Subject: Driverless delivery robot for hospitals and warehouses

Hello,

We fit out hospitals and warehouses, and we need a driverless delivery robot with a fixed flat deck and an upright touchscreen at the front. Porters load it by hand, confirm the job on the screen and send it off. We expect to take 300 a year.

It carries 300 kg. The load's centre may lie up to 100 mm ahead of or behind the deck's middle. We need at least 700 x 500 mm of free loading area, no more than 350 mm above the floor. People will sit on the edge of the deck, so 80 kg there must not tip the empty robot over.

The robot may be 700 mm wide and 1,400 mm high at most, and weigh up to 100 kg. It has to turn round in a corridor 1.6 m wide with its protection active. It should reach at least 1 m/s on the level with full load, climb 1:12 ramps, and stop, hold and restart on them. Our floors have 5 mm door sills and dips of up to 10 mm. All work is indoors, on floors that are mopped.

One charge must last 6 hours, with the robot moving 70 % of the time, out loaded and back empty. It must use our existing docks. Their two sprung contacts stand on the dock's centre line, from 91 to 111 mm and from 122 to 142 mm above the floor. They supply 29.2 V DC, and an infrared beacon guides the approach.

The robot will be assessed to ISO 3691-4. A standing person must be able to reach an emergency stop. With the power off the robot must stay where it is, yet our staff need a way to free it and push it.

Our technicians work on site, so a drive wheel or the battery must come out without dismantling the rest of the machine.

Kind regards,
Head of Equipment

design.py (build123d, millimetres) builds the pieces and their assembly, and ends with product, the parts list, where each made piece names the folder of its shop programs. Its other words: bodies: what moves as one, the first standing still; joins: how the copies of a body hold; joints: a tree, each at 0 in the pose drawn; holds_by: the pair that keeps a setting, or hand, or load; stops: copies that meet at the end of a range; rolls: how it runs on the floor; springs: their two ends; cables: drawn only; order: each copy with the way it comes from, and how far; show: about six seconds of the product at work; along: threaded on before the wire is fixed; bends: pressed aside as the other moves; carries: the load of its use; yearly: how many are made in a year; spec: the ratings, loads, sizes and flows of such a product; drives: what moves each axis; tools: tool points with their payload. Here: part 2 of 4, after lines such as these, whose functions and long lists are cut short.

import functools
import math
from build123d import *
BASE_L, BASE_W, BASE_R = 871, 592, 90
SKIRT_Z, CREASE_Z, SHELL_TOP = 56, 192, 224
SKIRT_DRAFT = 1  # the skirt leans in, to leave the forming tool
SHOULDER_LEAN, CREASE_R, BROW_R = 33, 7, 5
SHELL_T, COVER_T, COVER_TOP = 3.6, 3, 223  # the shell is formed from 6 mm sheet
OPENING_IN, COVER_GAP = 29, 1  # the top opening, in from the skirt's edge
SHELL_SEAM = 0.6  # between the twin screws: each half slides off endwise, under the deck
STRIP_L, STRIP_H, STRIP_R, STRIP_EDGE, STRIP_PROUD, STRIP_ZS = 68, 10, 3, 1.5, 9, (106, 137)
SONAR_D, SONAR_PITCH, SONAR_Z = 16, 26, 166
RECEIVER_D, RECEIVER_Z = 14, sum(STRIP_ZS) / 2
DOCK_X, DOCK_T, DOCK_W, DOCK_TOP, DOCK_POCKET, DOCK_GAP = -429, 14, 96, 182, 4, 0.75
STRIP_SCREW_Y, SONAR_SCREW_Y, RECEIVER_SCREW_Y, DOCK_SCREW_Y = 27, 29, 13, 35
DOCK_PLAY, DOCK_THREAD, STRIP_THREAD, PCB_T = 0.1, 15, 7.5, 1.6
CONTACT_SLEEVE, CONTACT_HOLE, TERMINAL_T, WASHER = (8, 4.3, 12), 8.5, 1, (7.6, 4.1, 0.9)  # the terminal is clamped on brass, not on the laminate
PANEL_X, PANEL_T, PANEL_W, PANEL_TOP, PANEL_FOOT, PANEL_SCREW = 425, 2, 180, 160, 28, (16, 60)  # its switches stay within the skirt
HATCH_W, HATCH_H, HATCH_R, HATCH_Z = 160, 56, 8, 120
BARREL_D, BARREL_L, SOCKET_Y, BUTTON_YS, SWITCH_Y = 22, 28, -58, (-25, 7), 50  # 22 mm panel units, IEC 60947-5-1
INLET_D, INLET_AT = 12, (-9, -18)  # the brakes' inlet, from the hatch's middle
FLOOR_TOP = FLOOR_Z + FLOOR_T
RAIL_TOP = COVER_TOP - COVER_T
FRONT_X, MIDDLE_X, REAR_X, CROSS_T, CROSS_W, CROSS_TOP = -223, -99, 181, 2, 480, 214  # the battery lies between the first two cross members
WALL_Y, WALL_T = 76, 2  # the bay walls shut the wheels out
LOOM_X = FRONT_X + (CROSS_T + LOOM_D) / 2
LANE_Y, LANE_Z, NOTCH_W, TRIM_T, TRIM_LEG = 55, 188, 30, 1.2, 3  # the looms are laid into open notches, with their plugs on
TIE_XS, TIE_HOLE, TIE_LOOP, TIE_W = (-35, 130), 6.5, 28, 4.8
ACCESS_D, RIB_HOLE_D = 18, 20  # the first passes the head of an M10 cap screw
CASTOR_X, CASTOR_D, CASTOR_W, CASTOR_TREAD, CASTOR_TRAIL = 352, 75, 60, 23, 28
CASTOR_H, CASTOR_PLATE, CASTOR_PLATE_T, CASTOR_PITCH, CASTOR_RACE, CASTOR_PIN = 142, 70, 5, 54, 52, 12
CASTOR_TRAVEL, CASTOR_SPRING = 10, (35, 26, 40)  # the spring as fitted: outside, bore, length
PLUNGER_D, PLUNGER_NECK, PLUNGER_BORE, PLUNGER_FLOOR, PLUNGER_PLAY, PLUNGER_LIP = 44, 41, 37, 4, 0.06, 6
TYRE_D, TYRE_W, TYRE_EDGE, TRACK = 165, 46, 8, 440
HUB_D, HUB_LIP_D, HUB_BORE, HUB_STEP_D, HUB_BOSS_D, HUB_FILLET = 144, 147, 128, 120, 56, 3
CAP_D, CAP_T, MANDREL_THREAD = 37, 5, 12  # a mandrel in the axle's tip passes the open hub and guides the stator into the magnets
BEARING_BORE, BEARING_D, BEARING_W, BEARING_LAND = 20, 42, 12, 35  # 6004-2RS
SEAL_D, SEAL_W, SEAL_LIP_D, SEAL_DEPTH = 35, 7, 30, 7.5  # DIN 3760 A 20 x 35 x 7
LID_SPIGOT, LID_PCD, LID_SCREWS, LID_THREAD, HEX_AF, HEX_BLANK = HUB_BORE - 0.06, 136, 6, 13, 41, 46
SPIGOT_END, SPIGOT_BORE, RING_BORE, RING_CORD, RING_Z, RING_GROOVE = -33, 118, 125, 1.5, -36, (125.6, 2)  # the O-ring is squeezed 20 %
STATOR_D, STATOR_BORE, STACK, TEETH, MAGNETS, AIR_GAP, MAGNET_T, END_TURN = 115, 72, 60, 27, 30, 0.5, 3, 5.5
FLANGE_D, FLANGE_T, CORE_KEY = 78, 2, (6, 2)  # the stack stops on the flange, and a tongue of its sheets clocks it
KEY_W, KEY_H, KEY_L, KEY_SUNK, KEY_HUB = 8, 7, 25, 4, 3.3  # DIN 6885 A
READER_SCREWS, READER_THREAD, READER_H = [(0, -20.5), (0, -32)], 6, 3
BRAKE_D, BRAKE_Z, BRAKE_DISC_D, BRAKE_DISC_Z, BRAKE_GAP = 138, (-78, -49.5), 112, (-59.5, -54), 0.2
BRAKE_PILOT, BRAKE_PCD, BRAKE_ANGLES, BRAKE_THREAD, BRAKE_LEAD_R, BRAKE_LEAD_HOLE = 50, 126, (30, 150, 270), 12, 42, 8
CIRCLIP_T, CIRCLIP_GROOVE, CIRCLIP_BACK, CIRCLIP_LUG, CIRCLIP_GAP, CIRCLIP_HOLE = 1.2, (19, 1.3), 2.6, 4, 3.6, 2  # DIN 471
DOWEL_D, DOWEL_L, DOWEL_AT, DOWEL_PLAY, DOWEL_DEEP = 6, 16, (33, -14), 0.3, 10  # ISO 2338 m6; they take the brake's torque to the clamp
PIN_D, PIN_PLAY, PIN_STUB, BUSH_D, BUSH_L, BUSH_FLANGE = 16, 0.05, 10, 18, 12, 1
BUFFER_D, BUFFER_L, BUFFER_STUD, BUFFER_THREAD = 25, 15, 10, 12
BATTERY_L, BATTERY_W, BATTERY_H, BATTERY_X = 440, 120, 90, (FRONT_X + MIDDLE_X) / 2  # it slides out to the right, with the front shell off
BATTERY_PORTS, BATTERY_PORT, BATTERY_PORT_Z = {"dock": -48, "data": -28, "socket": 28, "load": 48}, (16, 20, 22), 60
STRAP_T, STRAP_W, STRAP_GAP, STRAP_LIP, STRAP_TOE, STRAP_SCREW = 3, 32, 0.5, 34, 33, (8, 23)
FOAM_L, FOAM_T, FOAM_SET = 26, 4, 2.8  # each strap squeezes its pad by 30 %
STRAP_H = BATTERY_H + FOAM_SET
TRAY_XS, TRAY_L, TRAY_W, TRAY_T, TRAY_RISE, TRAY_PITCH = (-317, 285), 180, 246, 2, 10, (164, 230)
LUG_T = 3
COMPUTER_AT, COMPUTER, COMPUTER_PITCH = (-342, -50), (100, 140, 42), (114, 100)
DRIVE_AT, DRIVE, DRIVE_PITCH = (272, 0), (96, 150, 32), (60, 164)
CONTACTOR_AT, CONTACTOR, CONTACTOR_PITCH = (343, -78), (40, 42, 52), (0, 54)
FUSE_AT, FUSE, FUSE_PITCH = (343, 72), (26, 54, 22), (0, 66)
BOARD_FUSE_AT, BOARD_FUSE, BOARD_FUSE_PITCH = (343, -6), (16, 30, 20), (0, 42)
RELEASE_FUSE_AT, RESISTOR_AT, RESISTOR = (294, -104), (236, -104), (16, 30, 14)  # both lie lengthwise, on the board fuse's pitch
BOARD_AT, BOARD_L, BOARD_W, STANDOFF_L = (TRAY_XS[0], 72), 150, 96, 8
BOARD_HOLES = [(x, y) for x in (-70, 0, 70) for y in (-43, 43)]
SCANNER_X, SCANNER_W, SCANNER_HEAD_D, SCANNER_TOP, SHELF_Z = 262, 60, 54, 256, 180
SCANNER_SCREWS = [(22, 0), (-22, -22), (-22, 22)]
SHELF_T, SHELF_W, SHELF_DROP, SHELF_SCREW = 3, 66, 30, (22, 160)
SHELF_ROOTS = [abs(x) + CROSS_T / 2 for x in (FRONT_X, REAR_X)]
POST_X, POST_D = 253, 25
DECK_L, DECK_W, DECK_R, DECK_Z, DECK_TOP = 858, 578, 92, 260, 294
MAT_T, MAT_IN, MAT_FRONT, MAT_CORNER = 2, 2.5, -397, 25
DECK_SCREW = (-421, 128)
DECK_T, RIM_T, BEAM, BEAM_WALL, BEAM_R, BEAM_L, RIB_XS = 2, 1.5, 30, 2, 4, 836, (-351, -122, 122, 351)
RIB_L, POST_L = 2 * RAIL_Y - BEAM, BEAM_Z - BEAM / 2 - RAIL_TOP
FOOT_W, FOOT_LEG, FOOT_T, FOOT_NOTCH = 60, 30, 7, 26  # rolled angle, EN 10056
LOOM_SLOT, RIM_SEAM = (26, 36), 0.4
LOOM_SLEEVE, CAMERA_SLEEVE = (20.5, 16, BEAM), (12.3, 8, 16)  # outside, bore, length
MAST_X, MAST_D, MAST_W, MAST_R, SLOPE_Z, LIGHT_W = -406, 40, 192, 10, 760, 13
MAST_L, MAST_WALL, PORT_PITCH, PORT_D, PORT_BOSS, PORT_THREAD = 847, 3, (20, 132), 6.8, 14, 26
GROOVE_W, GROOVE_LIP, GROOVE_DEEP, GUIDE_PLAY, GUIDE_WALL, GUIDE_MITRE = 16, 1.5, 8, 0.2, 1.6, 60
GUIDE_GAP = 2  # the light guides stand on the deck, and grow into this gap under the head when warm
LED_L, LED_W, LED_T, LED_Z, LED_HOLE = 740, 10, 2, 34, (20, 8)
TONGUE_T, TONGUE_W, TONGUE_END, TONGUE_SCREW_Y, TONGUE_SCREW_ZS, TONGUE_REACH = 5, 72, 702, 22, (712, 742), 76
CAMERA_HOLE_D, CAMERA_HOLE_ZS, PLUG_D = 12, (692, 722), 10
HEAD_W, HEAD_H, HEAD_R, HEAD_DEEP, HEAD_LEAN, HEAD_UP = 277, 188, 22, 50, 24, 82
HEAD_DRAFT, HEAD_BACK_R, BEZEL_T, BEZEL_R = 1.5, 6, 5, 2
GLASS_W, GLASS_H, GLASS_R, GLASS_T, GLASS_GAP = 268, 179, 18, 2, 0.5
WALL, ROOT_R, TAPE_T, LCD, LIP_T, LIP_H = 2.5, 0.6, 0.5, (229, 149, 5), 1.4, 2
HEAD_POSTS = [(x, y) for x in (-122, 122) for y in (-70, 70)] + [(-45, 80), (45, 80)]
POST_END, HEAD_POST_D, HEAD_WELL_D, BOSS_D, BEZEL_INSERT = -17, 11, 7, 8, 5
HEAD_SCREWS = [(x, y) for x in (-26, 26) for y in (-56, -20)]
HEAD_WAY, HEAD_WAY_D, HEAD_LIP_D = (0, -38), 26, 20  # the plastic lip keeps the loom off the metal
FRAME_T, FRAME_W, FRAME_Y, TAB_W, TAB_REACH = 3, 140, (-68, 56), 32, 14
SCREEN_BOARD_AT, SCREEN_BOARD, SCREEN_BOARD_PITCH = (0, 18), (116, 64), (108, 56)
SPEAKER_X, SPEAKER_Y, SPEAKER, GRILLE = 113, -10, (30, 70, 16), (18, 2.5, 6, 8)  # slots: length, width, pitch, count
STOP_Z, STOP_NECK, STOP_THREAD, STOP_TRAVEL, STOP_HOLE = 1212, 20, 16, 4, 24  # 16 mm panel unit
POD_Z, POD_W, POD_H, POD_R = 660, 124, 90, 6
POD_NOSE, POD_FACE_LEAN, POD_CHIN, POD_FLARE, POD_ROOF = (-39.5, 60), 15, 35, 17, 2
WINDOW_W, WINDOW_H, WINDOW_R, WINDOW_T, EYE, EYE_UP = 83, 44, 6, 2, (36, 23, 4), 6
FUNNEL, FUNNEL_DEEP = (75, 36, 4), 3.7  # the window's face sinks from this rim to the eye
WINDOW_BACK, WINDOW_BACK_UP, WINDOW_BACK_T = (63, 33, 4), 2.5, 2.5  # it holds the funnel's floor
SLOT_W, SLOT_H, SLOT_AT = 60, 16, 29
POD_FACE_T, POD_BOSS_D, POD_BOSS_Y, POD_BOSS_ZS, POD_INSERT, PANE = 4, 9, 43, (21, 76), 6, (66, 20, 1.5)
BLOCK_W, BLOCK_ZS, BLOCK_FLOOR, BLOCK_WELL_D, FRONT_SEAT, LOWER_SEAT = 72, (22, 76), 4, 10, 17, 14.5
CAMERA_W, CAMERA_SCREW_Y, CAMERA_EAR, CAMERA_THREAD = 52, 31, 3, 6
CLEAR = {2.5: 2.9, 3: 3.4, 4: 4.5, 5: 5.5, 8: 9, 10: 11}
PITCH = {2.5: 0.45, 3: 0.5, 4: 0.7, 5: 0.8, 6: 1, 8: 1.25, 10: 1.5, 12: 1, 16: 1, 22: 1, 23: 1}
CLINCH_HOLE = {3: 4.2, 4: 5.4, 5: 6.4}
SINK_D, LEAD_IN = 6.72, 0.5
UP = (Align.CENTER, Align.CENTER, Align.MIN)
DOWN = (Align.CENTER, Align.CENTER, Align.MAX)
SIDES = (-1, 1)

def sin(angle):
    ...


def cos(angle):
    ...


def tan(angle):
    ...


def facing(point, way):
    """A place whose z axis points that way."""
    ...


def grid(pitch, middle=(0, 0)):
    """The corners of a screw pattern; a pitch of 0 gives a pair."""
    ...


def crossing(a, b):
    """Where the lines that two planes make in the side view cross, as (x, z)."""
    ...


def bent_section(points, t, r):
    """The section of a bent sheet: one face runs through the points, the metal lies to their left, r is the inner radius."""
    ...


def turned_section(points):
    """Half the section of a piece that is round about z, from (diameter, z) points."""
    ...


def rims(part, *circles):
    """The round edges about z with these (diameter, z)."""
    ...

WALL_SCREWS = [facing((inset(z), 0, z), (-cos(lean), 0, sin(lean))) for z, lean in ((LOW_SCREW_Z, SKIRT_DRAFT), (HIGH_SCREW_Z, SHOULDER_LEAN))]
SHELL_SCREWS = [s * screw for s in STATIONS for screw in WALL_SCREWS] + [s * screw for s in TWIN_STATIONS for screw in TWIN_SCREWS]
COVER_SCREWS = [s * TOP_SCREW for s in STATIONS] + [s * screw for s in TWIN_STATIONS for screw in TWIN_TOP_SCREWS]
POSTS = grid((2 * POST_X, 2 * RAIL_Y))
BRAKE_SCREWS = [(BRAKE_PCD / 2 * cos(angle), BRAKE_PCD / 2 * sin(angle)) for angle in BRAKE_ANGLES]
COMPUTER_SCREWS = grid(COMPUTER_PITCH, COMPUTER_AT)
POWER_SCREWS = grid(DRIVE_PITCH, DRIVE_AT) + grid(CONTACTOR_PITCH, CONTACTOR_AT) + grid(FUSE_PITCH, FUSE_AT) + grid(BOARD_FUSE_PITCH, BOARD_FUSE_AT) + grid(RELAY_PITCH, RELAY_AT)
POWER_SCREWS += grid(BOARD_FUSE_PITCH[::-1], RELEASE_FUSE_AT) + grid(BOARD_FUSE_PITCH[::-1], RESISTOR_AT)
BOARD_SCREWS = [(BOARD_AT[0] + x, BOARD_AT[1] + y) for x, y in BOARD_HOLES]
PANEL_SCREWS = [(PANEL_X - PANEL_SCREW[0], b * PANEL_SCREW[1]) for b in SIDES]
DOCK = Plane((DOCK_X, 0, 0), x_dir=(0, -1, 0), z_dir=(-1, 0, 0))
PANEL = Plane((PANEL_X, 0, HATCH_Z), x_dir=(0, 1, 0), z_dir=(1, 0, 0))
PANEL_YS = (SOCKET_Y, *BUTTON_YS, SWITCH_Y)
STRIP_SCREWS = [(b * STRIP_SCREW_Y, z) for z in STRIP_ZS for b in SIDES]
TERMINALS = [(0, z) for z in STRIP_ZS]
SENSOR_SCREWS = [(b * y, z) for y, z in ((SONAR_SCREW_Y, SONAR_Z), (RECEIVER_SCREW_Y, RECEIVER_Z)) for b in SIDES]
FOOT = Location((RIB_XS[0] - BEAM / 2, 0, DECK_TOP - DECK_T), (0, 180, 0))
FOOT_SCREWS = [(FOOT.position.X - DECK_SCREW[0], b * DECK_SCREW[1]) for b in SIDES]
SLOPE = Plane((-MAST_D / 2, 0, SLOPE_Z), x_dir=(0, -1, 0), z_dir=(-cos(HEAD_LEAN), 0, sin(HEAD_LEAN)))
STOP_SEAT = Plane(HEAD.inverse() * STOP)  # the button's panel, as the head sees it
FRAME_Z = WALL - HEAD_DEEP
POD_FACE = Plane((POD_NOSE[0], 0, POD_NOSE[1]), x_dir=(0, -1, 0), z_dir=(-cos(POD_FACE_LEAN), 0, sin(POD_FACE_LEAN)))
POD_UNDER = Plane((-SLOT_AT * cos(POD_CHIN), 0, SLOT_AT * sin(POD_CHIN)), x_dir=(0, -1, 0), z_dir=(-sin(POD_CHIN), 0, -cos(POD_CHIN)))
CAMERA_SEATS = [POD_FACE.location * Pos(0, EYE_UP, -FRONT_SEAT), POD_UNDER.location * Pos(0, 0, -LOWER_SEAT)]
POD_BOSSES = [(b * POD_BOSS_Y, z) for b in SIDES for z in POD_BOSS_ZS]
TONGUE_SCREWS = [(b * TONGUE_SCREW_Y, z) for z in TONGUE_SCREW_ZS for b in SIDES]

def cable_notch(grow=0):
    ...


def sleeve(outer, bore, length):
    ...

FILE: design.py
def make_tyre():
    with BuildPart() as tyre:
        Cylinder(TYRE_D / 2, TYRE_W)
        fillet(tyre.edges().filter_by(GeomType.CIRCLE), TYRE_EDGE)
        Hole(HUB_D / 2 + 0.05)
    return tyre.part


# Battery, trays and brackets
def make_battery_strap():
    """It holds an end of the battery in and down; its origin lies at the foot of that end."""
    with BuildPart() as strap:
        extrude(Plane.YZ * bent_section([(-STRAP_LIP, STRAP_H), (STRAP_GAP, STRAP_H), (STRAP_GAP, 0), (STRAP_TOE, 0)], STRAP_T, STRAP_T), STRAP_W / 2, both=True)
        with Locations(*[(a * STRAP_SCREW[0], STRAP_SCREW[1]) for a in SIDES]):
            Hole(CLEAR[4] / 2 + 0.25, STRAP_T)
    return strap.part


def make_battery_pad():
    with BuildPart() as pad:
        with BuildSketch():
            RectangleRounded(STRAP_W - 2, FOAM_L, 4)
        extrude(amount=FOAM_T)
    return pad.part


def tray(x, nuts, standoffs):
    with BuildPart() as plate:
        with BuildSketch():
            RectangleRounded(TRAY_L, TRAY_W, 6)
            with GridLocations(*TRAY_PITCH, 2, 2):
                Circle(CLEAR[4] / 2, mode=Mode.SUBTRACT)
            for spots, size in ((nuts, 4), (standoffs, 3)):
                for spot in spots:
                    with Locations((spot[0] - x, spot[1])):
                        Circle(CLINCH_HOLE[size] / 2, mode=Mode.SUBTRACT)
        extrude(amount=TRAY_T)
    return plate.part


def make_computer_tray():
    return tray(TRAY_XS[0], COMPUTER_SCREWS, BOARD_SCREWS)


def make_drive_tray():
    return tray(TRAY_XS[1], POWER_SCREWS, [])


def make_controller_board():
    with BuildPart() as board:
        with BuildSketch():
            Rectangle(BOARD_L, BOARD_W)
            with Locations(*BOARD_HOLES):
                Circle(3.2 / 2, mode=Mode.SUBTRACT)
        extrude(amount=PCB_T)
    return board.part


def scanner_bracket(wall):
    """Its origin lies under the scanner."""
    root, tip = wall - SCANNER_X, SCANNER_W / 2 + 2
    with BuildPart() as bracket:
        extrude(Plane.XZ * bent_section([(tip, 0), (root, 0), (root, -SHELF_DROP)], SHELF_T, 4), SHELF_W / 2, both=True)
        fillet(bracket.edges().filter_by(Axis.Z).group_by(Axis.X)[-1], 5)
        with Locations(*SCANNER_SCREWS):
            Hole(CLEAR[4] / 2, SHELF_T)
        with Locations(*[Plane.YZ.offset(root) * Pos(b * SHELF_SCREW[0], SHELF_SCREW[1] - SHELF_Z) for b in SIDES]):
            Hole(CLEAR[5] / 2, SHELF_T)
    return bracket.part


def make_front_scanner_bracket():
    return scanner_bracket(SHELF_ROOTS[0])


def make_scanner_bracket():
    return scanner_bracket(SHELF_ROOTS[1])


def make_service_panel():
    """Its origin lies at the foot of its outer face."""
    with BuildPart() as panel:
        extrude(Plane.XZ * bent_section([(-PANEL_FOOT, 0), (0, 0), (0, PANEL_TOP - FLOOR_TOP)], PANEL_T, PANEL_T), PANEL_W / 2, both=True)
        fillet(panel.edges().filter_by(Axis.X).group_by(Axis.Z)[-1], 5)
        with Locations(*[Plane.YZ * Pos(y, HATCH_Z - FLOOR_TOP) for y in PANEL_YS]):
            Hole(BARREL_D / 2 + 0.15, PANEL_T)
        with Locations(Plane.YZ * Pos(INLET_AT[0], HATCH_Z + INLET_AT[1] - FLOOR_TOP)):
            Hole(INLET_D / 2 + 0.15, PANEL_T)
        with Locations(*[(x - PANEL_X, y) for x, y in PANEL_SCREWS]):
            Hole(CLINCH_HOLE[5] / 2, PANEL_T)
    return panel.part


def make_contact_insulator():
    """Its face lies on z = 0, and y is the height above the floor."""
    with BuildPart() as block:
        with BuildSketch():
            with Locations((0, FLOOR_TOP)):
                Rectangle(DOCK_W, DOCK_TOP - FLOOR_TOP, align=(Align.CENTER, Align.MIN))
        extrude(amount=-DOCK_T)
        fillet(block.edges().filter_by(Axis.Z).group_by(Axis.Y)[-1], 8)
        extrude(strip_openings(DOCK_PLAY), DOCK_POCKET, dir=(0, 0, -1), mode=Mode.SUBTRACT)
        with Locations(*STRIP_SCREWS):
            Hole(CLEAR[4] / 2)
        with Locations(*TERMINALS):
            Hole(CONTACT_HOLE / 2)
        with Locations(*[(b * SONAR_PITCH / 2, SONAR_Z) for b in SIDES]):
            Hole(SONAR_D / 2 + DOCK_PLAY)
        with Locations((0, RECEIVER_Z)):
            Hole(RECEIVER_D / 2 + DOCK_PLAY)
        with Locations(*SENSOR_SCREWS):
            Hole(3 / 2)
        with Locations(*[facing((b * DOCK_SCREW_Y, FLOOR_TOP, -DOCK_T / 2), (0, -1, 0)) for b in SIDES]):
            Hole(5 / 2, DOCK_THREAD)
            Hole((5 - PITCH[5]) / 2, DOCK_THREAD + 3)
    return block.part


def strip_openings(play):
    with BuildSketch() as openings:
        with Locations(*[(0, z) for z in STRIP_ZS]):
            RectangleRounded(STRIP_L + 2 * play, STRIP_H + 2 * play, STRIP_R + play)
    return openings.sketch


def make_charging_strip():
    with BuildPart() as strip:
        with BuildSketch():
            RectangleRounded(STRIP_L, STRIP_H, STRIP_R)
        extrude(amount=DOCK_POCKET + STRIP_PROUD)
        fillet(strip.edges().group_by(Axis.Z)[-1], STRIP_EDGE)
        with GridLocations(STRIP_SCREW_Y, 0, 3, 1):  # the middle thread is the terminal's
            Hole(4 / 2, STRIP_THREAD)
            Hole((4 - PITCH[4]) / 2, STRIP_THREAD + 1.5)
    return strip.part


# Shell
@functools.cache
def shell_body(wall=0):
    """The outside of the base, or the room that lies a wall's thickness within it."""
    skirt, shoulder = (Plane(screw).offset(-wall) for screw in WALL_SCREWS)
    foot, (knee, crease) = crossing(skirt, Plane.XY.offset(SKIRT_Z))[0], crossing(skirt, shoulder)
    with BuildPart() as body:
        for z, top, step, lean in ((SKIRT_Z, crease, foot, SKIRT_DRAFT), (crease, SHELL_TOP - wall, knee, SHOULDER_LEAN)):
            with BuildSketch(Plane.XY.offset(z)):
                RectangleRounded(BASE_L - 2 * step, BASE_W - 2 * step, BASE_R - step)
            extrude(amount=top - z, taper=lean)
        fillet(body.edges().filter_by_position(Axis.Z, crease - 0.01, crease + 0.01), CREASE_R - wall)
        fillet(body.edges().group_by(Axis.Z)[-1], BROW_R - wall)
    return body.part


def top_opening(gap=0):
    step = OPENING_IN + gap
    with BuildSketch() as opening:
        RectangleRounded(BASE_L - 2 * step, BASE_W - 2 * step, BASE_R - step)
    return opening.sketch


def shell_half(a):
    with BuildPart() as half:
        add(shell_body())
        add(shell_body(SHELL_T), mode=Mode.SUBTRACT)
        extrude(Plane.XY.offset(SHELL_TOP) * top_opening(), 2 * SHELL_T, both=True, mode=Mode.SUBTRACT)
        split(bisect_by=Plane((a * SHELL_SEAM / 2, 0, 0), z_dir=(a, 0, 0)))
        with Locations(*[screw for screw in SHELL_SCREWS if a * screw.position.X > 0]):
            CounterSinkHole(CLEAR[3] / 2, SINK_D / 2, 2 * SHELL_T, 90)
    return half.part


def make_front_shell():
    with BuildPart() as shell:
        add(shell_half(-1))
        extrude(DOCK * strip_openings(DOCK_GAP), STRIP_PROUD, both=True, mode=Mode.SUBTRACT)
        with BuildSketch(DOCK):
            with Locations(*[(b * SONAR_PITCH / 2, SONAR_Z) for b in SIDES]):
                Circle(SONAR_D / 2 + DOCK_GAP)
            with Locations((0, RECEIVER_Z)):
                Circle(RECEIVER_D / 2 + DOCK_GAP)
        extrude(amount=STRIP_PROUD, mode=Mode.SUBTRACT)
    return shell.part


def make_rear_shell():
    with BuildPart() as shell:
        add(shell_half(1))
        with BuildSketch(PANEL):
            RectangleRounded(HATCH_W, HATCH_H, HATCH_R)
        extrude(amount=BASE_L / 2 - PANEL_X, mode=Mode.SUBTRACT)
    return shell.part


def make_top_cover():
    with BuildPart() as cover:
        with BuildSketch():
            add(top_opening(COVER_GAP))
            with Locations(*POSTS, (LOOM_X, 0)):
                Circle(POST_D / 2 + 1, mode=Mode.SUBTRACT)
            with GridLocations(2 * SCANNER_X, 0, 2, 1):
                RectangleRounded(SCANNER_W + 4, SCANNER_W + 4, 8, mode=Mode.SUBTRACT)
            with GridLocations(14, 0, 12, 1):  # warm air leaves under the deck
                SlotOverall(120, 5, rotation=90, mode=Mode.SUBTRACT)
        extrude(amount=COVER_T)
        with Locations(*[Pos(0, 0, -RAIL_TOP) * screw for screw in COVER_SCREWS]):
            CounterSinkHole(CLEAR[3] / 2, SINK_D / 2, 2 * COVER_T, 90)
    return cover.part


# Deck
def make_post():
    with BuildPart() as post:
        Cylinder(POST_D / 2, POST_L, align=UP)
        chamfer(post.edges().filter_by(GeomType.CIRCLE), LEAD_IN)
        Hole(10 / 2)
    return post.part


def mast_holes():
    with BuildSketch() as holes:
        with Locations(*grid(PORT_PITCH, (MAST_X, 0))):
            Circle(CLEAR[8] / 2)
        with Locations((MAST_X + 1, 0)):
            RectangleRounded(*LOOM_SLOT, 6)
    return holes.sketch


def make_deck_sheet():
    with BuildPart() as sheet:
        with BuildSketch():
            RectangleRounded(DECK_L, DECK_W, DECK_R)
            add(mast_holes(), mode=Mode.SUBTRACT)
            with Locations(*POSTS):
                Circle(ACCESS_D / 2, mode=Mode.SUBTRACT)
            with Locations(*[(DECK_SCREW[0], b * DECK_SCREW[1]) for b in SIDES]):
                Circle(CLEAR[3] / 2, mode=Mode.SUBTRACT)
        extrude(amount=DECK_T)
    return sheet.part


def make_deck_rim():
    """One strip, with its seam at the rear."""
    x, y = DECK_L / 2, DECK_W / 2
    face = [(x, RIM_SEAM / 2), (x, y), (-x, y), (-x, -y), (x, -y), (x, -RIM_SEAM / 2)]
    with BuildPart() as rim:
        extrude(bent_section(face, RIM_T, DECK_R - RIM_T), DECK_TOP - DECK_T - DECK_Z, dir=(0, 0, 1))
    return rim.part


def deck_tube(length):
    with BuildPart() as tube:
        with BuildSketch(Plane.YZ):
            RectangleRounded(BEAM, BEAM, BEAM_R)
            offset(amount=-BEAM_WALL, mode=Mode.SUBTRACT)
        extrude(amount=length / 2, both=True)
    return tube.part


def make_deck_beam():
    with BuildPart() as beam:
        add(deck_tube(BEAM_L))
        with GridLocations(2 * POST_X, 0, 2, 1):
            Hole(CLEAR[10] / 2)
            Cylinder(ACCESS_D / 2, BEAM, align=UP, mode=Mode.SUBTRACT)
    return beam.part


def make_deck_rib():
    with BuildPart() as rib:
        add(deck_tube(RIB_L))
        with Locations(Plane.XZ):  # the mast's loom passes the front rib
            Hole(RIB_HOLE_D / 2)
    return rib.part

def make_loom_sleeve():
    return sleeve(*LOOM_SLEEVE)


def make_mast_foot():
    """An angle, with its heel on the origin. Its short leg is welded to both corners of the front rib, which takes the mast's moment in torsion."""
    with BuildPart() as foot:
        with BuildSketch(Plane.XZ):
            Polygon((0, 0), (FOOT_W, 0), (FOOT_W, FOOT_T), (FOOT_T, FOOT_T), (FOOT_T, FOOT_LEG), (0, FOOT_LEG), align=None)
        extrude(amount=RIB_L / 2, both=True)
        extrude(FOOT.inverse() * Pos(0, 0, DECK_TOP - DECK_T) * mast_holes(), FOOT_T, dir=(0, 0, 1), mode=Mode.SUBTRACT)
        with Locations((0, 0, FOOT_T)):  # the loom passes here
            Box(2 * FOOT_T, FOOT_NOTCH, FOOT_LEG, align=UP, mode=Mode.SUBTRACT)
        with Locations(*FOOT_SCREWS):
            Hole(3 / 2)
    return foot.part


def make_mat():
    with BuildPart() as mat:
        with BuildSketch() as plan:
            RectangleRounded(DECK_L - 2 * MAT_IN, DECK_W - 2 * MAT_IN, DECK_R - MAT_IN)
            with Locations((MAT_FRONT, 0)):
                Rectangle(DECK_L, DECK_W, align=(Align.MAX, Align.CENTER), mode=Mode.SUBTRACT)
            fillet(plan.vertices().group_by(Axis.X)[0], MAT_CORNER)
            with Locations((MAST_X, 0)):
                RectangleRounded(MAST_D + 1, MAST_W + 1, MAST_R + 0.5, mode=Mode.SUBTRACT)
        extrude(amount=MAT_T)
    return mat.part


# Mast
def mast_section():
    """The extrusion: a light groove in each side and four closed screw ports, which the threads cannot wedge open."""
    with BuildSketch() as room:
        RectangleRounded(MAST_D - 2 * MAST_WALL, MAST_W - 2 * MAST_WALL, MAST_R - MAST_WALL)
        with GridLocations(0, MAST_W, 1, 2):
            RectangleRounded(GROOVE_W + 2 * MAST_WALL, 2 * (GROOVE_DEEP + MAST_WALL), 2, mode=Mode.SUBTRACT)
        for x, y in grid(PORT_PITCH):
            with Locations((x, y)):
                Circle(PORT_BOSS / 2, mode=Mode.SUBTRACT)
                Rectangle(MAST_D / 2, PORT_BOSS - 4, align=(Align.MIN if x > 0 else Align.MAX, Align.CENTER), mode=Mode.SUBTRACT)
                Circle(PORT_D / 2)
        fillet([v for v in room.vertices() if abs(v.Y) > MAST_W / 2 - 2 * MAST_WALL], 1.5)
    with BuildSketch() as section:
        RectangleRounded(MAST_D, MAST_W, MAST_R)
        add(room.sketch, mode=Mode.SUBTRACT)
        with GridLocations(0, MAST_W, 1, 2):
            Rectangle(LIGHT_W, 2 * GROOVE_DEEP, mode=Mode.SUBTRACT)
        with GridLocations(0, MAST_W - GROOVE_DEEP - GROOVE_LIP, 1, 2):
            Rectangle(GROOVE_W, GROOVE_DEEP - GROOVE_LIP, mode=Mode.SUBTRACT)
    return section.sketch


def make_mast():
    front = Plane.YZ.offset(-MAST_D / 2)
    with BuildPart() as mast:
        extrude(mast_section(), MAST_L, dir=(0, 0, 1))
        split(bisect_by=SLOPE, keep=Keep.BOTTOM)  # the head lies on this slope
        with GridLocations(*PORT_PITCH, 2, 2):
            Hole(8 / 2, PORT_THREAD)
        with Locations(*[front * Pos(*spot) for spot in TONGUE_SCREWS]):
            Hole(CLEAR[5] / 2, MAST_WALL)
        with Locations(*[front * Pos(0, z) for z in CAMERA_HOLE_ZS]):
            Hole(CAMERA_HOLE_D / 2, MAST_WALL)
        with Locations(*[front * Pos(y, POD_Z + z) for y, z in POD_BOSSES]):
            Hole(CLEAR[4] / 2, MAST_WALL)
            with Locations((0, 0, MAST_D)):  # screw and driver pass the rear wall
                Hole(PLUG_D / 2, MAST_WALL)
        with Locations(*[facing((0, b * MAST_W / 2, LED_HOLE[0]), (0, b, 0)) for b in SIDES]):
            Hole(LED_HOLE[1] / 2, GROOVE_DEEP + MAST_WALL)
    return mast.part


def guide_outline():
    """The light guide's section, with its face on y = 0."""
    face, flank, lip, leg = LIGHT_W / 2 - GUIDE_PLAY, GROOVE_W / 2 - GUIDE_PLAY, GROOVE_LIP + GUIDE_PLAY, GROOVE_DEEP
    half = [(face, 0), (face, lip), (flank, lip), (flank, leg), (flank - GUIDE_WALL, leg), (flank - GUIDE_WALL, lip + GUIDE_WALL), (face - GUIDE_WALL, lip + GUIDE_WALL), (face - GUIDE_WALL, GUIDE_WALL)]
    return half + [(-x, y) for x, y in half[::-1]]


GUIDE_TOP = SLOPE_Z + (MAST_D - GROOVE_W) / 2 / tan(HEAD_LEAN) + GROOVE_W / 2 * tan(GUIDE_MITRE) - GUIDE_GAP


def make_left_light_guide():
    with BuildPart() as guide:
        with BuildSketch():
            Polygon(*guide_outline(), align=None)
        extrude(amount=MAST_L, dir=(0, 0, 1))
        split(bisect_by=Plane((0, 0, GUIDE_TOP), z_dir=(-sin(GUIDE_MITRE), 0, cos(GUIDE_MITRE))), keep=Keep.BOTTOM)
    return guide.part


def make_right_light_guide():
    with BuildPart() as guide:
        add(mirror(make_left_light_guide(), Plane.XZ, mode=Mode.PRIVATE))
    return guide.part


def make_head_bracket():
    """A tongue behind the mast's front wall, bent back into the slope; its origin is the mast's."""
    knee = crossing(SLOPE, Plane.YZ.offset(MAST_WALL - MAST_D / 2))
    tip = SLOPE.from_local_coords((0, TONGUE_REACH, 0))
    with BuildPart() as bracket:
        extrude(Plane.XZ * bent_section([(tip.X, tip.Z), knee, (knee[0], TONGUE_END)], TONGUE_T, TONGUE_T), TONGUE_W / 2, both=True)
        with Locations(*[Plane.YZ.offset(knee[0]) * Pos(*spot) for spot in TONGUE_SCREWS], *[SLOPE * Pos(x, HEAD_UP + y) for x, y in HEAD_SCREWS]):
            Hole(5 / 2, TONGUE_T)
        with Locations(Plane.YZ.offset(knee[0]) * Pos(0, CAMERA_HOLE_ZS[1])):
            Hole(CAMERA_HOLE_D / 2, TONGUE_T)
        with Locations(SLOPE * Pos(HEAD_WAY[0], HEAD_UP + HEAD_WAY[1])):
            Hole(HEAD_WAY_D / 2, TONGUE_T)
    return bracket.part


# Head
@functools.cache
def head_body(wall=0):
    """The outside of the head's back, or the room within it."""
    with BuildPart() as body:
        with BuildSketch(Plane.XY.offset(-BEZEL_T)):
            RectangleRounded(HEAD_W - 2 * wall, HEAD_H - 2 * wall, HEAD_R - wall)
        extrude(amount=BEZEL_T + wall - HEAD_DEEP, taper=HEAD_DRAFT)
        fillet(body.edges().group_by(Axis.Z)[0], HEAD_BACK_R - wall)
    return body.part


def head_wells():
    """The screw wells in the back."""
    with BuildPart() as wells:
        with BuildSketch(Plane.XY.offset(POST_END - WALL)):
            with Locations(*HEAD_POSTS):
                Circle(HEAD_WELL_D / 2)
        extrude(amount=-HEAD_DEEP, taper=-0.75)
        fillet(wells.edges().group_by(Axis.Z)[-1], ROOT_R)
    return wells.part


def stop_passage():
    """The hole in the top wall round the stop button's neck."""
    height = HEAD_H / 2 - WALL / 2
    axis = STOP_SEAT.origin + STOP_SEAT.z_dir * ((height - STOP_SEAT.origin.Y) / STOP_SEAT.z_dir.Y)
    with BuildPart() as passage:
        with Locations(facing((axis.X, HEAD_H / 2 - 2 * WALL, axis.Z), (0, 1, 0))):
            Cylinder(STOP_HOLE / 2, HEAD_DEEP, align=UP)
    return passage.part


def make_head_back():
    with BuildPart() as back:
        add(head_body())
        add(head_body(WALL), mode=Mode.SUBTRACT)
        with BuildSketch(Plane.XY.offset(POST_END)):
            with Locations(*HEAD_POSTS):
                Circle(HEAD_POST_D / 2)
        extrude(amount=FRAME_Z - POST_END - 1, taper=-0.75)
        fillet([e for e in back.edges().filter_by_position(Axis.Z, FRAME_Z - 0.01, FRAME_Z + 0.01) if e.is_closed], 1)
        add(head_wells(), mode=Mode.SUBTRACT)
        with Locations(*[(*spot, POST_END) for spot in HEAD_POSTS]):
            Hole(CLEAR[3] / 2, WALL)
        with BuildSketch(Plane.XY.offset(-HEAD_DEEP)):
            with Locations(*HEAD_SCREWS):
                Circle(CLEAR[5] / 2)
            with Locations(HEAD_WAY):
                Circle(HEAD_LIP_D / 2)
            with Locations(*[(a * SPEAKER_X, SPEAKER_Y) for a in SIDES]), GridLocations(0, GRILLE[2], 1, GRILLE[3]):
                SlotOverall(*GRILLE[:2])
        extrude(amount=WALL, mode=Mode.SUBTRACT)
        add(stop_passage(), mode=Mode.SUBTRACT)
    return back.part


def make_bezel():
    lip = WALL + 0.3
    with BuildPart() as bezel:
        with BuildSketch(Plane.XY.offset(-BEZEL_T)):
            RectangleRounded(HEAD_W, HEAD_H, HEAD_R)
        extrude(amount=BEZEL_T, taper=HEAD_DRAFT)
        fillet(bezel.edges().group_by(Axis.Z)[-1], BEZEL_R)
        with BuildSketch():
            RectangleRounded(GLASS_W + 2 * GLASS_GAP, GLASS_H + 2 * GLASS_GAP, GLASS_R + GLASS_GAP)
        extrude(amount=-GLASS_T - TAPE_T, taper=2, mode=Mode.SUBTRACT)
        fillet(bezel.edges(Select.LAST).group_by(Axis.Z)[0], ROOT_R)
        with BuildSketch(Plane.XY.offset(-BEZEL_T)):
            RectangleRounded(LCD[0] + 2, LCD[1] + 2, 2)
        extrude(amount=BEZEL_T, taper=2, mode=Mode.SUBTRACT)
        with BuildSketch(Plane.XY.offset(-BEZEL_T)):  # the lip locates it in the back
            RectangleRounded(HEAD_W - 2 * lip, HEAD_H - 2 * lip, HEAD_R - lip)
            offset(amount=-LIP_T, mode=Mode.SUBTRACT)
        extrude(amount=-LIP_H)
        fillet(bezel.faces().filter_by(Plane.XY).filter_by_position(Axis.Z, -BEZEL_T - 0.01, -BEZEL_T + 0.01).sort_by(SortBy.AREA)[-1].outer_wire().edges(), ROOT_R)
        with BuildSketch(Plane.XY.offset(POST_END)):
            with Locations(*HEAD_POSTS):
                Circle(BOSS_D / 2)
        extrude(amount=-BEZEL_T - POST_END, taper=-1)
        fillet([e for e in bezel.edges().filter_by_position(Axis.Z, -BEZEL_T - 0.01, -BEZEL_T + 0.01) if e.is_closed], 0.2 * BEZEL_T)
        with Locations(*[(*spot, POST_END) for spot in HEAD_POSTS]):
            Hole(4 / 2, BEZEL_INSERT)
        with BuildSketch(Plane.XY.offset(POST_END + BEZEL_INSERT)):
            with Locations(*HEAD_POSTS):
                Circle(4 / 2)
        extrude(amount=-BEZEL_T - POST_END - BEZEL_INSERT, taper=1, mode=Mode.SUBTRACT)
    return bezel.part


def make_screen_tape():
    with BuildPart() as tape:
        with BuildSketch():
            RectangleRounded(GLASS_W - 2, GLASS_H - 2, GLASS_R - 1)
            RectangleRounded(LCD[0] + 6, LCD[1] + 6, 3, mode=Mode.SUBTRACT)
        extrude(amount=TAPE_T)
    return tape.part


def make_head_frame():
    """It lies on the inside of the back, spreads the screws' load and carries the screen board and the stop button."""
    seat, x = STOP_SEAT.origin, STOP_SEAT.origin.X
    knee = seat.Y + (seat.Z - FRAME_Z) * tan(HEAD_LEAN)
    tip = (seat.Y - TAB_REACH * sin(HEAD_LEAN), seat.Z + TAB_REACH * cos(HEAD_LEAN))
    with BuildPart() as frame:
        extrude(Plane.YZ.offset(x) * bent_section([(FRAME_Y[1], FRAME_Z), (knee, FRAME_Z), tip], FRAME_T, 4), TAB_W / 2, both=True)
        with BuildSketch(Plane.XY.offset(FRAME_Z)) as plate:
            Polygon((-FRAME_W / 2, FRAME_Y[0]), (FRAME_W / 2, FRAME_Y[0]), (FRAME_W / 2, 5), (x + TAB_W / 2, 45), (x + TAB_W / 2, FRAME_Y[1]), (-FRAME_W / 2, FRAME_Y[1]), align=None)
            fillet(plate.vertices().filter_by_position(Axis.X, -FRAME_W, FRAME_W / 2), 5)
            with Locations(*HEAD_SCREWS):
                Circle(CLEAR[5] / 2, mode=Mode.SUBTRACT)
            with Locations(HEAD_WAY):
                Circle(HEAD_WAY_D / 2, mode=Mode.SUBTRACT)
            with Locations(*grid(SCREEN_BOARD_PITCH, SCREEN_BOARD_AT)):
                Circle(CLINCH_HOLE[3] / 2, mode=Mode.SUBTRACT)
        extrude(amount=FRAME_T)
        with Locations(STOP_SEAT):
            Hole(STOP_THREAD / 2 + 0.1, FRAME_T)
    return frame.part


# Camera pod
@functools.cache
def pod_body(wall=0, face=0):
    """The outside of the pod, or the room within it."""
    flanks = [Plane((0, b * POD_W / 2, 0), z_dir=(-sin(POD_FLARE), b * cos(POD_FLARE), 0)) for b in SIDES]
    roof = Plane((0, 0, POD_H), z_dir=(-sin(POD_ROOF), 0, cos(POD_ROOF)))
    with BuildPart() as body:
        Box(POD_W, 2 * POD_W, 3 * POD_H, align=(Align.MAX, Align.CENTER, Align.CENTER))
        for side in (*flanks, roof, POD_UNDER):
            split(bisect_by=side.offset(-wall), keep=Keep.BOTTOM)
        split(bisect_by=POD_FACE.offset(-face), keep=Keep.BOTTOM)
        fillet(body.edges().filter_by(lambda e: e.center().X < -0.1), POD_R - wall)
    return body.part


def pod_openings():
    """The window's recess, the way for its back and the slot for the lower camera, all drawn forward."""
    low, high = (POD_UNDER.from_local_coords((0, a * SLOT_H / 2, 0)) for a in SIDES)
    inward, deep = -POD_UNDER.z_dir, WALL + 0.2
    slot = [low - inward * 10, low + inward * deep, high + Vector(deep / sin(POD_CHIN - 2), 0, 0).rotate(Axis.Y, 2), high - Vector(20, 0, 0).rotate(Axis.Y, 2)]
    with BuildPart() as openings:
        with BuildSketch(POD_FACE.offset(-WINDOW_T)):
            with Locations((0, -WINDOW_T / 2 * tan(POD_FACE_LEAN))):
                RectangleRounded(WINDOW_W + 0.6, WINDOW_H + 1.2, WINDOW_R + 0.3)
        extrude(amount=10, dir=(-1, 0, 0))
        with BuildSketch(POD_FACE.offset(-POD_FACE_T - 0.2)):
            with Locations((0, WINDOW_BACK_UP + 0.2)):
                RectangleRounded(WINDOW_BACK[0] + 2, WINDOW_BACK[1] + 2, WINDOW_BACK[2])
        extrude(amount=10, dir=(-1, 0, 0))
        with BuildSketch(Plane.XZ):
            Polygon(*[(p.X, p.Z) for p in slot], align=None)
        extrude(amount=SLOT_W / 2, both=True)
    return openings.part


def make_pod():
    with BuildPart() as bosses:
        with BuildSketch(Plane.YZ):
            with Locations(*POD_BOSSES):
                Circle(POD_BOSS_D / 2)
        extrude(amount=-POD_W / 2, taper=-0.6)
        with Locations(*[Plane.YZ * Pos(*spot) for spot in POD_BOSSES]):
            Hole(5 / 2, POD_INSERT / 2)
        with BuildSketch(Plane.YZ.offset(-POD_INSERT / 2)):  # the draft begins half way down the inserts
            with Locations(*POD_BOSSES):
                Circle(5 / 2)
        extrude(amount=(POD_INSERT - POD_W) / 2, taper=0.6, mode=Mode.SUBTRACT)
    with BuildPart() as room:
        add(pod_body(WALL, POD_FACE_T))
        add(bosses.part, mode=Mode.SUBTRACT)
    with BuildPart() as pod:
        add(pod_body())
        add(room.part, mode=Mode.SUBTRACT)
        add(pod_openings(), mode=Mode.SUBTRACT)
        with BuildSketch(POD_UNDER):  # a land in place of a feather edge
            Rectangle(SLOT_W, SLOT_H - 5)
        extrude(amount=-WALL, mode=Mode.SUBTRACT)
    return pod.part


def make_front_window():
    with BuildPart() as window:
        with BuildSketch():
            RectangleRounded(WINDOW_W, WINDOW_H, WINDOW_R)
        extrude(amount=WINDOW_T)
        with BuildSketch():
            with Locations((0, WINDOW_BACK_UP)):
                RectangleRounded(*WINDOW_BACK)
        extrude(amount=-WINDOW_BACK_T)
        with BuildSketch(Plane.XY.offset(WINDOW_T)):
            RectangleRounded(*FUNNEL)
        with BuildSketch(Plane.XY.offset(WINDOW_T - FUNNEL_DEEP)) as eye:
            with Locations((0, EYE_UP)):
                RectangleRounded(*EYE)
        loft(mode=Mode.SUBTRACT)
        extrude(eye.sketch, -WINDOW_BACK_T, mode=Mode.SUBTRACT)
    return window.part


def make_lower_window():
    with BuildPart() as window:
        with BuildSketch():
            RectangleRounded(*PANE[:2], 2)
        extrude(amount=PANE[2])
    return window.part


def wedge_outline():
    """The camera bracket's section, as (x, z)."""
    front, lower = (Plane(seat) for seat in CAMERA_SEATS)
    heel, roof = (Plane.XY.offset(z) for z in BLOCK_ZS)
    return [(0, BLOCK_ZS[0]), (0, BLOCK_ZS[1]), crossing(front, roof), crossing(front, lower), crossing(lower, heel)]


def make_camera_bracket():
    """A wedge on the mast's face that aims both cameras; its origin is the pod's."""
    with BuildPart() as bracket:
        with BuildSketch(Plane.XZ):
            Polygon(*wedge_outline(), align=None)
        extrude(amount=BLOCK_W / 2, both=True)
        with Locations(*[Plane.YZ * Pos(0, z - POD_Z) for z in CAMERA_HOLE_ZS]):
            Hole(CAMERA_HOLE_D / 2, POD_W)
        with Locations(*[facing((-BLOCK_FLOOR, y, z - POD_Z), (-1, 0, 0)) for y, z in TONGUE_SCREWS[:2]]):
            Hole(CLEAR[5] / 2, BLOCK_FLOOR)
            Cylinder(BLOCK_WELL_D / 2, POD_W, align=UP, mode=Mode.SUBTRACT)
        with Locations(*[seat * Pos(a * CAMERA_SCREW_Y, 0) for seat in CAMERA_SEATS for a in SIDES]):
            Hole(3 / 2, CAMERA_THREAD)
            Hole((3 - PITCH[3]) / 2, CAMERA_THREAD + 2)
    return bracket.part


def make_camera_sleeve():
    return sleeve(*CAMERA_SLEEVE)


# Standard parts
def screw_shank(d, length):
    with BuildPart() as shank:
        Cylinder(d / 2, length, align=DOWN)
        chamfer(shank.edges().group_by(Axis.Z)[0], min(0.12 * d, 0.6))
    return shank.part


def hexagon(af, z=0):
    with BuildSketch(Plane.XY.offset(z)) as outline:
        RegularPolygon(af / 2, 6, major_radius=False)
    return outline.sketch


def make_cap_screw(d, length):
    """ISO 4762"""
    head, key = {4: (7, 3), 5: (8.5, 4), 8: (13, 6), 10: (16, 8)}[d]
    with BuildPart() as screw:
        Cylinder(head / 2, d, align=UP)
        chamfer(screw.edges().group_by(Axis.Z)[-1], 0.09 * d)
        extrude(hexagon(key, d), -0.55 * d, mode=Mode.SUBTRACT)
        add(screw_shank(d, length))
    return screw.part


def make_button_screw(d, length):
    """ISO 7380"""
    head, key = 1.9 * d, {2.5: 1.5, 3: 2, 4: 2.5, 5: 3}[d]
    with BuildPart() as screw:
        with BuildSketch(Plane.XZ):
            with BuildLine():
                Polyline((0.39 * d, 0.55 * d), (0, 0.55 * d), (0, 0), (head / 2, 0), (head / 2, 0.08 * d))
                RadiusArc((head / 2, 0.08 * d), (0.39 * d, 0.55 * d), -0.9 * d)
            make_face()
        revolve(axis=Axis.Z)
        extrude(hexagon(key, 0.55 * d), -0.33 * d, mode=Mode.SUBTRACT)
        add(screw_shank(d, length))
    return screw.part


def make_countersunk_screw():
    """ISO 10642 M3 x 8"""
    with BuildPart() as screw:
        Cone(3 / 2, SINK_D / 2, (SINK_D - 3) / 2, align=DOWN)
        add(screw_shank(3, 8))
        extrude(hexagon(2), -1.3, mode=Mode.SUBTRACT)
    return screw.part


def make_clinch_nut(d):
    outer = {4: 7.9, 5: 8.7}[d]
    with BuildPart() as nut:
        revolve(turned_section([(d, -0.9), (CLINCH_HOLE[d], -0.9), (CLINCH_HOLE[d], 0), (outer, 0), (outer, 2), (d, 2)]), Axis.Z)
    return nut.part


def make_insert(d, length):
    with BuildPart() as insert:
        Cylinder((d + 1) / 2, length, align=DOWN)
        Hole(d / 2)
    return insert.part


def make_nut(d, af, high):
    with BuildPart() as nut:
        extrude(hexagon(af), high)
        Hole(d / 2)
    return nut.part


def make_locknut():
    """ISO 7040 M8"""
    with BuildPart() as nut:
        extrude(hexagon(13), 6.8)
        Cylinder(12.2 / 2, 9.2, align=UP)
        fillet(nut.edges().group_by(Axis.Z)[-1], 1)
        Hole(8 / 2)
    return nut.part


def make_buffer(length):
    """Its steel base lies on z = 0."""
    with BuildPart() as buffer:
        Cylinder(BUFFER_D / 2, length, align=UP)
        add(screw_shank(6, BUFFER_STUD))
    return buffer.part


def make_end_cap():
    with BuildPart() as cap:
        revolve(turned_section([(0, 0), (CAP_D, 0), (CAP_D, -CAP_T), (CAP_D - 4, -CAP_T), (CAP_D - 4, -1.5), (0, -1.5)]), Axis.Z)
        chamfer(rims(cap, (CAP_D, -CAP_T)), LEAD_IN)
    return cap.part


def make_bush():
    end = BUSH_FLANGE - BUSH_L
    with BuildPart() as bush:
        revolve(turned_section([(PIN_D, end), (BUSH_D - 0.4, end), (BUSH_D, end + 0.6), (BUSH_D, 0), (24, 0), (24, BUSH_FLANGE), (PIN_D, BUSH_FLANGE)]), Axis.Z)
    return bush.part


def make_key():
    with BuildPart() as key:
        with BuildSketch():
            SlotOverall(KEY_L, KEY_W)
        extrude(amount=KEY_H)
        chamfer(key.edges().group_by(Axis.Z)[0] + key.edges().group_by(Axis.Z)[-1], 0.3)
    return key.part


def make_circlip():
    inner, across = CIRCLIP_GROOVE[0] / 2, (CIRCLIP_GAP + CIRCLIP_LUG) / 2
    down = math.sqrt((inner + CIRCLIP_LUG - CIRCLIP_HOLE) ** 2 - across**2)
    with BuildPart() as ring:
        with BuildSketch() as outline:
            with Locations((0, 0.2 * CIRCLIP_BACK)):  # it thins toward its lugs
                Circle(inner + 0.8 * CIRCLIP_BACK)
            with Locations(*[(a * across, -0.6 * inner) for a in SIDES]):
                Rectangle(CIRCLIP_LUG, inner + CIRCLIP_LUG, align=(Align.CENTER, Align.MAX))
            Circle(inner + CIRCLIP_LUG, mode=Mode.INTERSECT)
            Circle(inner, mode=Mode.SUBTRACT)
            Rectangle(CIRCLIP_GAP, inner + 2 * CIRCLIP_LUG, align=(Align.CENTER, Align.MAX), mode=Mode.SUBTRACT)
            fillet(outline.vertices(), 0.15 * CIRCLIP_BACK)
            with Locations(*[(a * across, -down) for a in SIDES]):
                Circle(CIRCLIP_HOLE / 2, mode=Mode.SUBTRACT)
        extrude(amount=CIRCLIP_T)
    return ring.part


def make_dowel():
    """ISO 2338"""
    with BuildPart() as dowel:
        Cylinder(DOWEL_D / 2, DOWEL_L, align=UP)
        chamfer(dowel.edges().filter_by(GeomType.CIRCLE), 0.1 * DOWEL_D)
    return dowel.part


def make_shaft_seal():
    r, h, w = BEARING_BORE / 2, (SEAL_D - BEARING_BORE) / 2, SEAL_W
    case = [(0.93, 0), (1, 0.1), (1, 0.9), (0.93, 1), (0.76, 1), (0.72, 0.95), (0.72, 0.28)]
    lip = [(0.3, 0.28), (0.25, 0.42), (0.3, 0.56), (0.36, 0.8), (0.3, 0.95), (0.23, 0.95), (0, 0.72), (0.205, 0.28), (0.22, 0)]
    with BuildPart() as seal:
        revolve(turned_section([(2 * (r + a * h), b * w) for a, b in case] + [(2 * (r + a * w), b * w) for a, b in lip]), Axis.Z)
    return seal.part


def make_o_ring():
    with BuildPart() as ring:
        Torus((RING_BORE + RING_CORD) / 2, RING_CORD / 2)
    return ring.part


def make_grommet(hole, bore, flange, panel):
    """Its cone is pushed through the panel and catches behind it."""
    face = panel / 2
    with BuildPart() as grommet:
        revolve(turned_section([(bore, -face - 2), (flange, -face - 2), (flange, -face), (hole, -face), (hole, face), (hole + 1.4, face), (hole - 1, face + 2.5), (bore, face + 2.5)]), Axis.Z)
        fillet(rims(grommet, (bore, -face - 2), (flange, -face - 2), (bore, face + 2.5)), 0.8)
    return grommet.part


def make_edge_trim():
    """A U section that lines a cable notch."""
    with BuildPart() as trim:
        extrude(cable_notch(TRIM_LEG) - cable_notch(-TRIM_T), CROSS_T / 2 + TRIM_T, both=True)
        extrude(cable_notch(TRIM_LEG) - cable_notch(), CROSS_T / 2, both=True, mode=Mode.SUBTRACT)
    return trim.part


def make_cable_tie():
    """Its barb snaps into the panel under z = 0; its loop lies round y."""
    reach, bore = WALL_Y - LANE_Y, TIE_HOLE - 2
    with BuildPart() as tie:
        revolve(turned_section([(0, reach - TIE_LOOP / 2), (4, reach - TIE_LOOP / 2), (4, 1.5), (13, 0.8), (13, 0), (TIE_HOLE, 0), (TIE_HOLE, -WALL_T), (TIE_HOLE + 0.7, -WALL_T), (bore + 1, -7), (bore, -7), (bore, 0), (0, 0)]), Axis.Z)
        with Locations(Plane.XZ * Pos(0, reach)):
            Cylinder(TIE_LOOP / 2 + 1.2, TIE_W)
            Hole(TIE_LOOP / 2 + 0.05)
    return tie.part


def make_mast_plug():
    with BuildPart() as plug:
        revolve(turned_section([(0, 1.5), (13, 1.5), (13, 0), (PLUG_D, 0), (PLUG_D, -MAST_WALL), (PLUG_D + 0.7, -MAST_WALL), (PLUG_D - 0.8, -9), (PLUG_D - 2, -9), (PLUG_D - 2, 0), (0, 0)]), Axis.Z)
        fillet(rims(plug, (13, 1.5)), 0.8)
    return plug.part


def make_ring_terminal():
    with BuildPart() as terminal:
        with BuildSketch():
            Circle(9.5 / 2)
            Rectangle(10, 5, align=(Align.MIN, Align.CENTER))
            Circle(4.3 / 2, mode=Mode.SUBTRACT)
        extrude(amount=TERMINAL_T)
        with Locations((15, 0, 3.35)):
            Box(13.5, 6.7, 6.7)
        fillet(terminal.edges().filter_by(Axis.X).group_by(Axis.Z)[-1], 3)
    return terminal.part


# Bought units of the drive wheel, about its origin
def make_stator_core():
    yoke, shoe = STATOR_BORE / 2 + 5, STATOR_D / 2 - 2.5
    with BuildPart() as core:
        with BuildSketch():
            Circle(STATOR_D / 2)
            Circle(shoe, mode=Mode.SUBTRACT)
            with PolarLocations(STATOR_D / 2, TEETH, 180 / TEETH):
                Rectangle(8, 2, mode=Mode.SUBTRACT)
            with PolarLocations((yoke + shoe) / 2, TEETH):
                Rectangle(shoe - yoke + 2, 5.5)
            Circle(yoke)
            Circle(STATOR_BORE / 2, mode=Mode.SUBTRACT)
            with Locations((0, STATOR_BORE / 2)):
                Rectangle(CORE_KEY[0] - 0.2, 2 * CORE_KEY[1] - 0.6)
        extrude(amount=STACK / 2, both=True)
    return core.part


def make_stator_winding():
    inner, outer = STATOR_BORE / 2 + 5.5, STATOR_D / 2 - 3
    with BuildPart() as winding:
        with BuildSketch(Plane.XZ) as section:
            with Locations(((inner + outer) / 2, 0)):
                Rectangle(outer - inner, STACK + 2 * END_TURN)
            chamfer(section.vertices(), 2)
        revolve(axis=Axis.Z)
        with PolarLocations(outer, TEETH, 180 / TEETH):  # one coil round each tooth
            Box(2 * (outer - inner) - 5, 1.2, 2 * STACK, mode=Mode.SUBTRACT)
        with PolarLocations(outer, TEETH):
            Box(3 * (outer - inner), 5.5, STACK, mode=Mode.SUBTRACT)
    return winding.part


def make_magnet_ring():
    bore = STATOR_D / 2 + AIR_GAP
    with BuildPart() as ring:
        with BuildSketch():
            Circle(HUB_BORE / 2 - 0.05)
            Circle(bore, mode=Mode.SUBTRACT)
            with PolarLocations(bore, MAGNETS):
                Rectangle(2 * MAGNET_T, 1.2, mode=Mode.SUBTRACT)
        extrude(amount=STACK / 2, both=True)
    return ring.part


def make_encoder_reader():
    """Its underside lies on z = 0."""
    middle = (READER_SCREWS[0][1] + READER_SCREWS[1][1]) / 2
    with BuildPart() as reader:
        with Locations((0, middle)):
            Box(14, 17, PCB_T, align=UP)
            Box(12, 5, READER_H, align=UP)
        with Locations(*READER_SCREWS):
            Hole(CLEAR[2.5] / 2)
    return reader.part


def make_brake_body():
    """The bore in its back is its pilot; its front plate passes round the lid's boss."""
    (back, front), (low, high), mouth = BRAKE_Z, BRAKE_DISC_Z, HUB_BOSS_D + 4
    with BuildPart() as body:
        revolve(turned_section([
            (BRAKE_PILOT, back), (BRAKE_D, back), (BRAKE_D, front), (mouth, front), (mouth, high + BRAKE_GAP),
            (BRAKE_DISC_D + 4, high + BRAKE_GAP), (BRAKE_DISC_D + 4, low - BRAKE_GAP), (BRAKE_PILOT, low - BRAKE_GAP),
        ]), Axis.Z)
        chamfer(rims(body, (BRAKE_D, back), (BRAKE_D, front), (BRAKE_PILOT, back)), 1)
        with Locations(*[(*spot, back) for spot in BRAKE_SCREWS]):
            Hole(5 / 2, BRAKE_THREAD)
    return body.part


def make_brake_disc():
    with BuildPart() as disc:
        with BuildSketch(Plane.XY.offset(BRAKE_DISC_Z[0])):
            Circle(BRAKE_DISC_D / 2)
            RegularPolygon(HEX_AF / 2 + 0.05, 6, major_radius=False, mode=Mode.SUBTRACT)
        extrude(amount=BRAKE_DISC_Z[1] - BRAKE_DISC_Z[0])
    return disc.part


# Castor: the top of its plate lies on z = 0, and its wheels trail toward +x
CASTOR_AXLE = Plane.XZ.location * Pos(CASTOR_TRAIL, CASTOR_D / 2 - CASTOR_H)
CASTOR_SEAT = -CASTOR_PLATE_T - CASTOR_SPRING[2]
CASTOR_JOINT = CASTOR_SEAT - PLUNGER_FLOOR
CASTOR_MOUTH = CASTOR_JOINT + CASTOR_TRAVEL + 1

def make_castor_plate():
    """Its barrel guides the plunger, and ends in a lip that holds it in."""
    bore, mouth, lip = PLUNGER_D + PLUNGER_PLAY, PLUNGER_NECK + PLUNGER_PLAY, CASTOR_MOUTH + PLUNGER_LIP
    with BuildPart() as plate:
        with BuildSketch():
            RectangleRounded(CASTOR_PLATE, CASTOR_PLATE, 7)
            with GridLocations(CASTOR_PITCH, CASTOR_PITCH, 2, 2):
                Circle(CLEAR[8] / 2, mode=Mode.SUBTRACT)
        extrude(amount=-CASTOR_PLATE_T)
        revolve(turned_section([(bore, -CASTOR_PLATE_T), (CASTOR_RACE, -CASTOR_PLATE_T), (CASTOR_RACE, CASTOR_MOUTH), (mouth, CASTOR_MOUTH), (mouth, lip), (bore, lip)]), Axis.Z)
    return plate.part


def make_castor_plunger():
    """It holds the spring and carries the swivel. Unloaded, its collar lies on the barrel's lip; at full travel its rim meets the plate."""
    rim, lip, tip = -CASTOR_PLATE_T - CASTOR_TRAVEL, CASTOR_MOUTH + PLUNGER_LIP, CASTOR_JOINT - 16
    with BuildPart() as plunger:
        revolve(turned_section([
            (0, tip), (CASTOR_PIN, tip), (CASTOR_PIN, CASTOR_JOINT), (PLUNGER_NECK, CASTOR_JOINT), (PLUNGER_NECK, lip), (PLUNGER_D, lip),
            (PLUNGER_D, rim), (PLUNGER_BORE, rim), (PLUNGER_BORE, CASTOR_SEAT), (0, CASTOR_SEAT),
        ]), Axis.Z)
    return plunger.part


def make_castor_fork():
    spine, axle = CASTOR_W - 2 * CASTOR_TREAD - 0.4, CASTOR_D / 2 - CASTOR_H
    with BuildPart() as fork:
        with BuildSketch(Plane.XZ):
            Polygon((-22, CASTOR_JOINT - 8), (-22, axle + 14), (CASTOR_TRAIL - 14, axle - 22), (CASTOR_TRAIL + 26, axle), (22, CASTOR_JOINT - 8), align=None)
            with Locations((CASTOR_TRAIL, axle)):
                Circle(CASTOR_D / 2 - 8)
        extrude(amount=spine / 2, both=True)
        with Locations((0, 0, CASTOR_JOINT)):
            Cylinder(CASTOR_RACE / 2, 9, align=DOWN)
            Hole(CASTOR_PIN / 2 + 0.03, 16.5)
        with Locations(CASTOR_AXLE):
            Hole(CASTOR_PIN / 2 + 0.03)
    return fork.part


def make_castor_wheel():
    """Both treads on their axle."""
    with BuildPart() as wheel:
        with Locations(*[(0, 0, b * (CASTOR_W - CASTOR_TREAD) / 2) for b in SIDES]):
            Cylinder(CASTOR_D / 2, CASTOR_TREAD)
        fillet(wheel.edges().filter_by(GeomType.CIRCLE), 7)
        with BuildSketch(*[Plane.XY.offset(b * CASTOR_W / 2) for b in SIDES]):
            Circle(CASTOR_D / 2 - 11)
            Circle(CASTOR_PIN, mode=Mode.SUBTRACT)
        extrude(amount=1.5, both=True, mode=Mode.SUBTRACT)
        Cylinder(CASTOR_PIN / 2, CASTOR_W)
    return wheel.part


# Bought electrics
def make_battery():
    with BuildPart() as pack:
        Box(BATTERY_W, BATTERY_L, BATTERY_H, align=UP)
        fillet(pack.edges(), 3)
        with Locations(*[(x, -BATTERY_L / 2, BATTERY_PORT_Z) for x in BATTERY_PORTS.values()]):  # four sockets, each keyed in its own way
            Box(*BATTERY_PORT, align=(Align.CENTER, Align.MAX, Align.CENTER))
    return pack.part


def lugged_case(size, pitch):
    """A case on a foot with screw holes."""
    with BuildPart() as case:
        Box(*size, align=UP)
        fillet(case.edges().filter_by(Axis.Z), 3)
        with BuildSketch():
            RectangleRounded(pitch[0] + 12, pitch[1] + 12, 3)
            with Locations(*grid(pitch)):
                Circle(CLEAR[4] / 2, mode=Mode.SUBTRACT)
        extrude(amount=LUG_T)
    return case.part


COMPUTER_PORTS, PORT_Z, PLUG_OUT = {"board": 37, "rear scanner": 12, "head": -13, "front scanner": -38}, 24, 6
DRIVE_PORTS, DRIVE_PORT_Z, DRIVE_POLES = {"phases": 58, "encoder": 36}, 16, {"minus": (-20, -56), "plus": (8, -56), "stop": (34, -56)}
RELAY_PLUGS = dict(zip(("board", "front scanner", "rear scanner", "charge socket", "drive", "release", "contactor", "reset"), [(x, y) for x in (-33, -11, 11, 33) for y in (-9, 9)]))
RELAY_LINK = (-5, 66)  # the speed monitor's plug, in the relay's inner side: place and height
FUSE_STUD, BOARD_FUSE_STUD, CONTACTOR_STUD, SWITCH_STUD, SWITCH_BODY = 18, 8, 10, 9, (44, 44, 36)


def make_computer():
    with BuildPart() as computer:
        add(lugged_case(COMPUTER, COMPUTER_PITCH))
        with Locations((0, 0, COMPUTER[2])), GridLocations(0, 7, 1, 19):
            Box(COMPUTER[0], 4, 16, mode=Mode.SUBTRACT)
        with Locations(*[(COMPUTER[0] / 2, y, PORT_Z) for y in COMPUTER_PORTS.values()]):
            Box(2 * PLUG_OUT, 15, 12)
    return computer.part


def make_servo_drive():
    with BuildPart() as drive:
        add(lugged_case(DRIVE, DRIVE_PITCH))
        with Locations((0, 18, DRIVE[2])), GridLocations(7, 0, 11, 1):
            Box(4, 96, 12, mode=Mode.SUBTRACT)
        with Locations(*[(-DRIVE[0] / 2, b * y, DRIVE_PORT_Z) for b in SIDES for y in DRIVE_PORTS.values()], (-DRIVE[0] / 2, 0, DRIVE_PORT_Z)):
            Box(2 * PLUG_OUT, 18, 12)
        with Locations(*[(*spot, DRIVE[2]) for spot in DRIVE_POLES.values()]):
            Box(16, 16, PLUG_OUT, align=UP)
    return drive.part


def studded_case(size, pitch, stud):
    with BuildPart() as case:
        add(lugged_case(size, pitch))
        with Locations(*[(0, b * stud, size[2]) for b in SIDES]):
            Cylinder(5, PLUG_OUT, align=UP)
    return case.part


def make_contactor():
    return studded_case(CONTACTOR, CONTACTOR_PITCH, CONTACTOR_STUD)


def make_fuse_holder():
    return studded_case(FUSE, FUSE_PITCH, FUSE_STUD)


def make_board_fuse():
    return studded_case(BOARD_FUSE, BOARD_FUSE_PITCH, BOARD_FUSE_STUD)


def make_precharge_resistor():
    return studded_case(RESISTOR, BOARD_FUSE_PITCH, BOARD_FUSE_STUD)
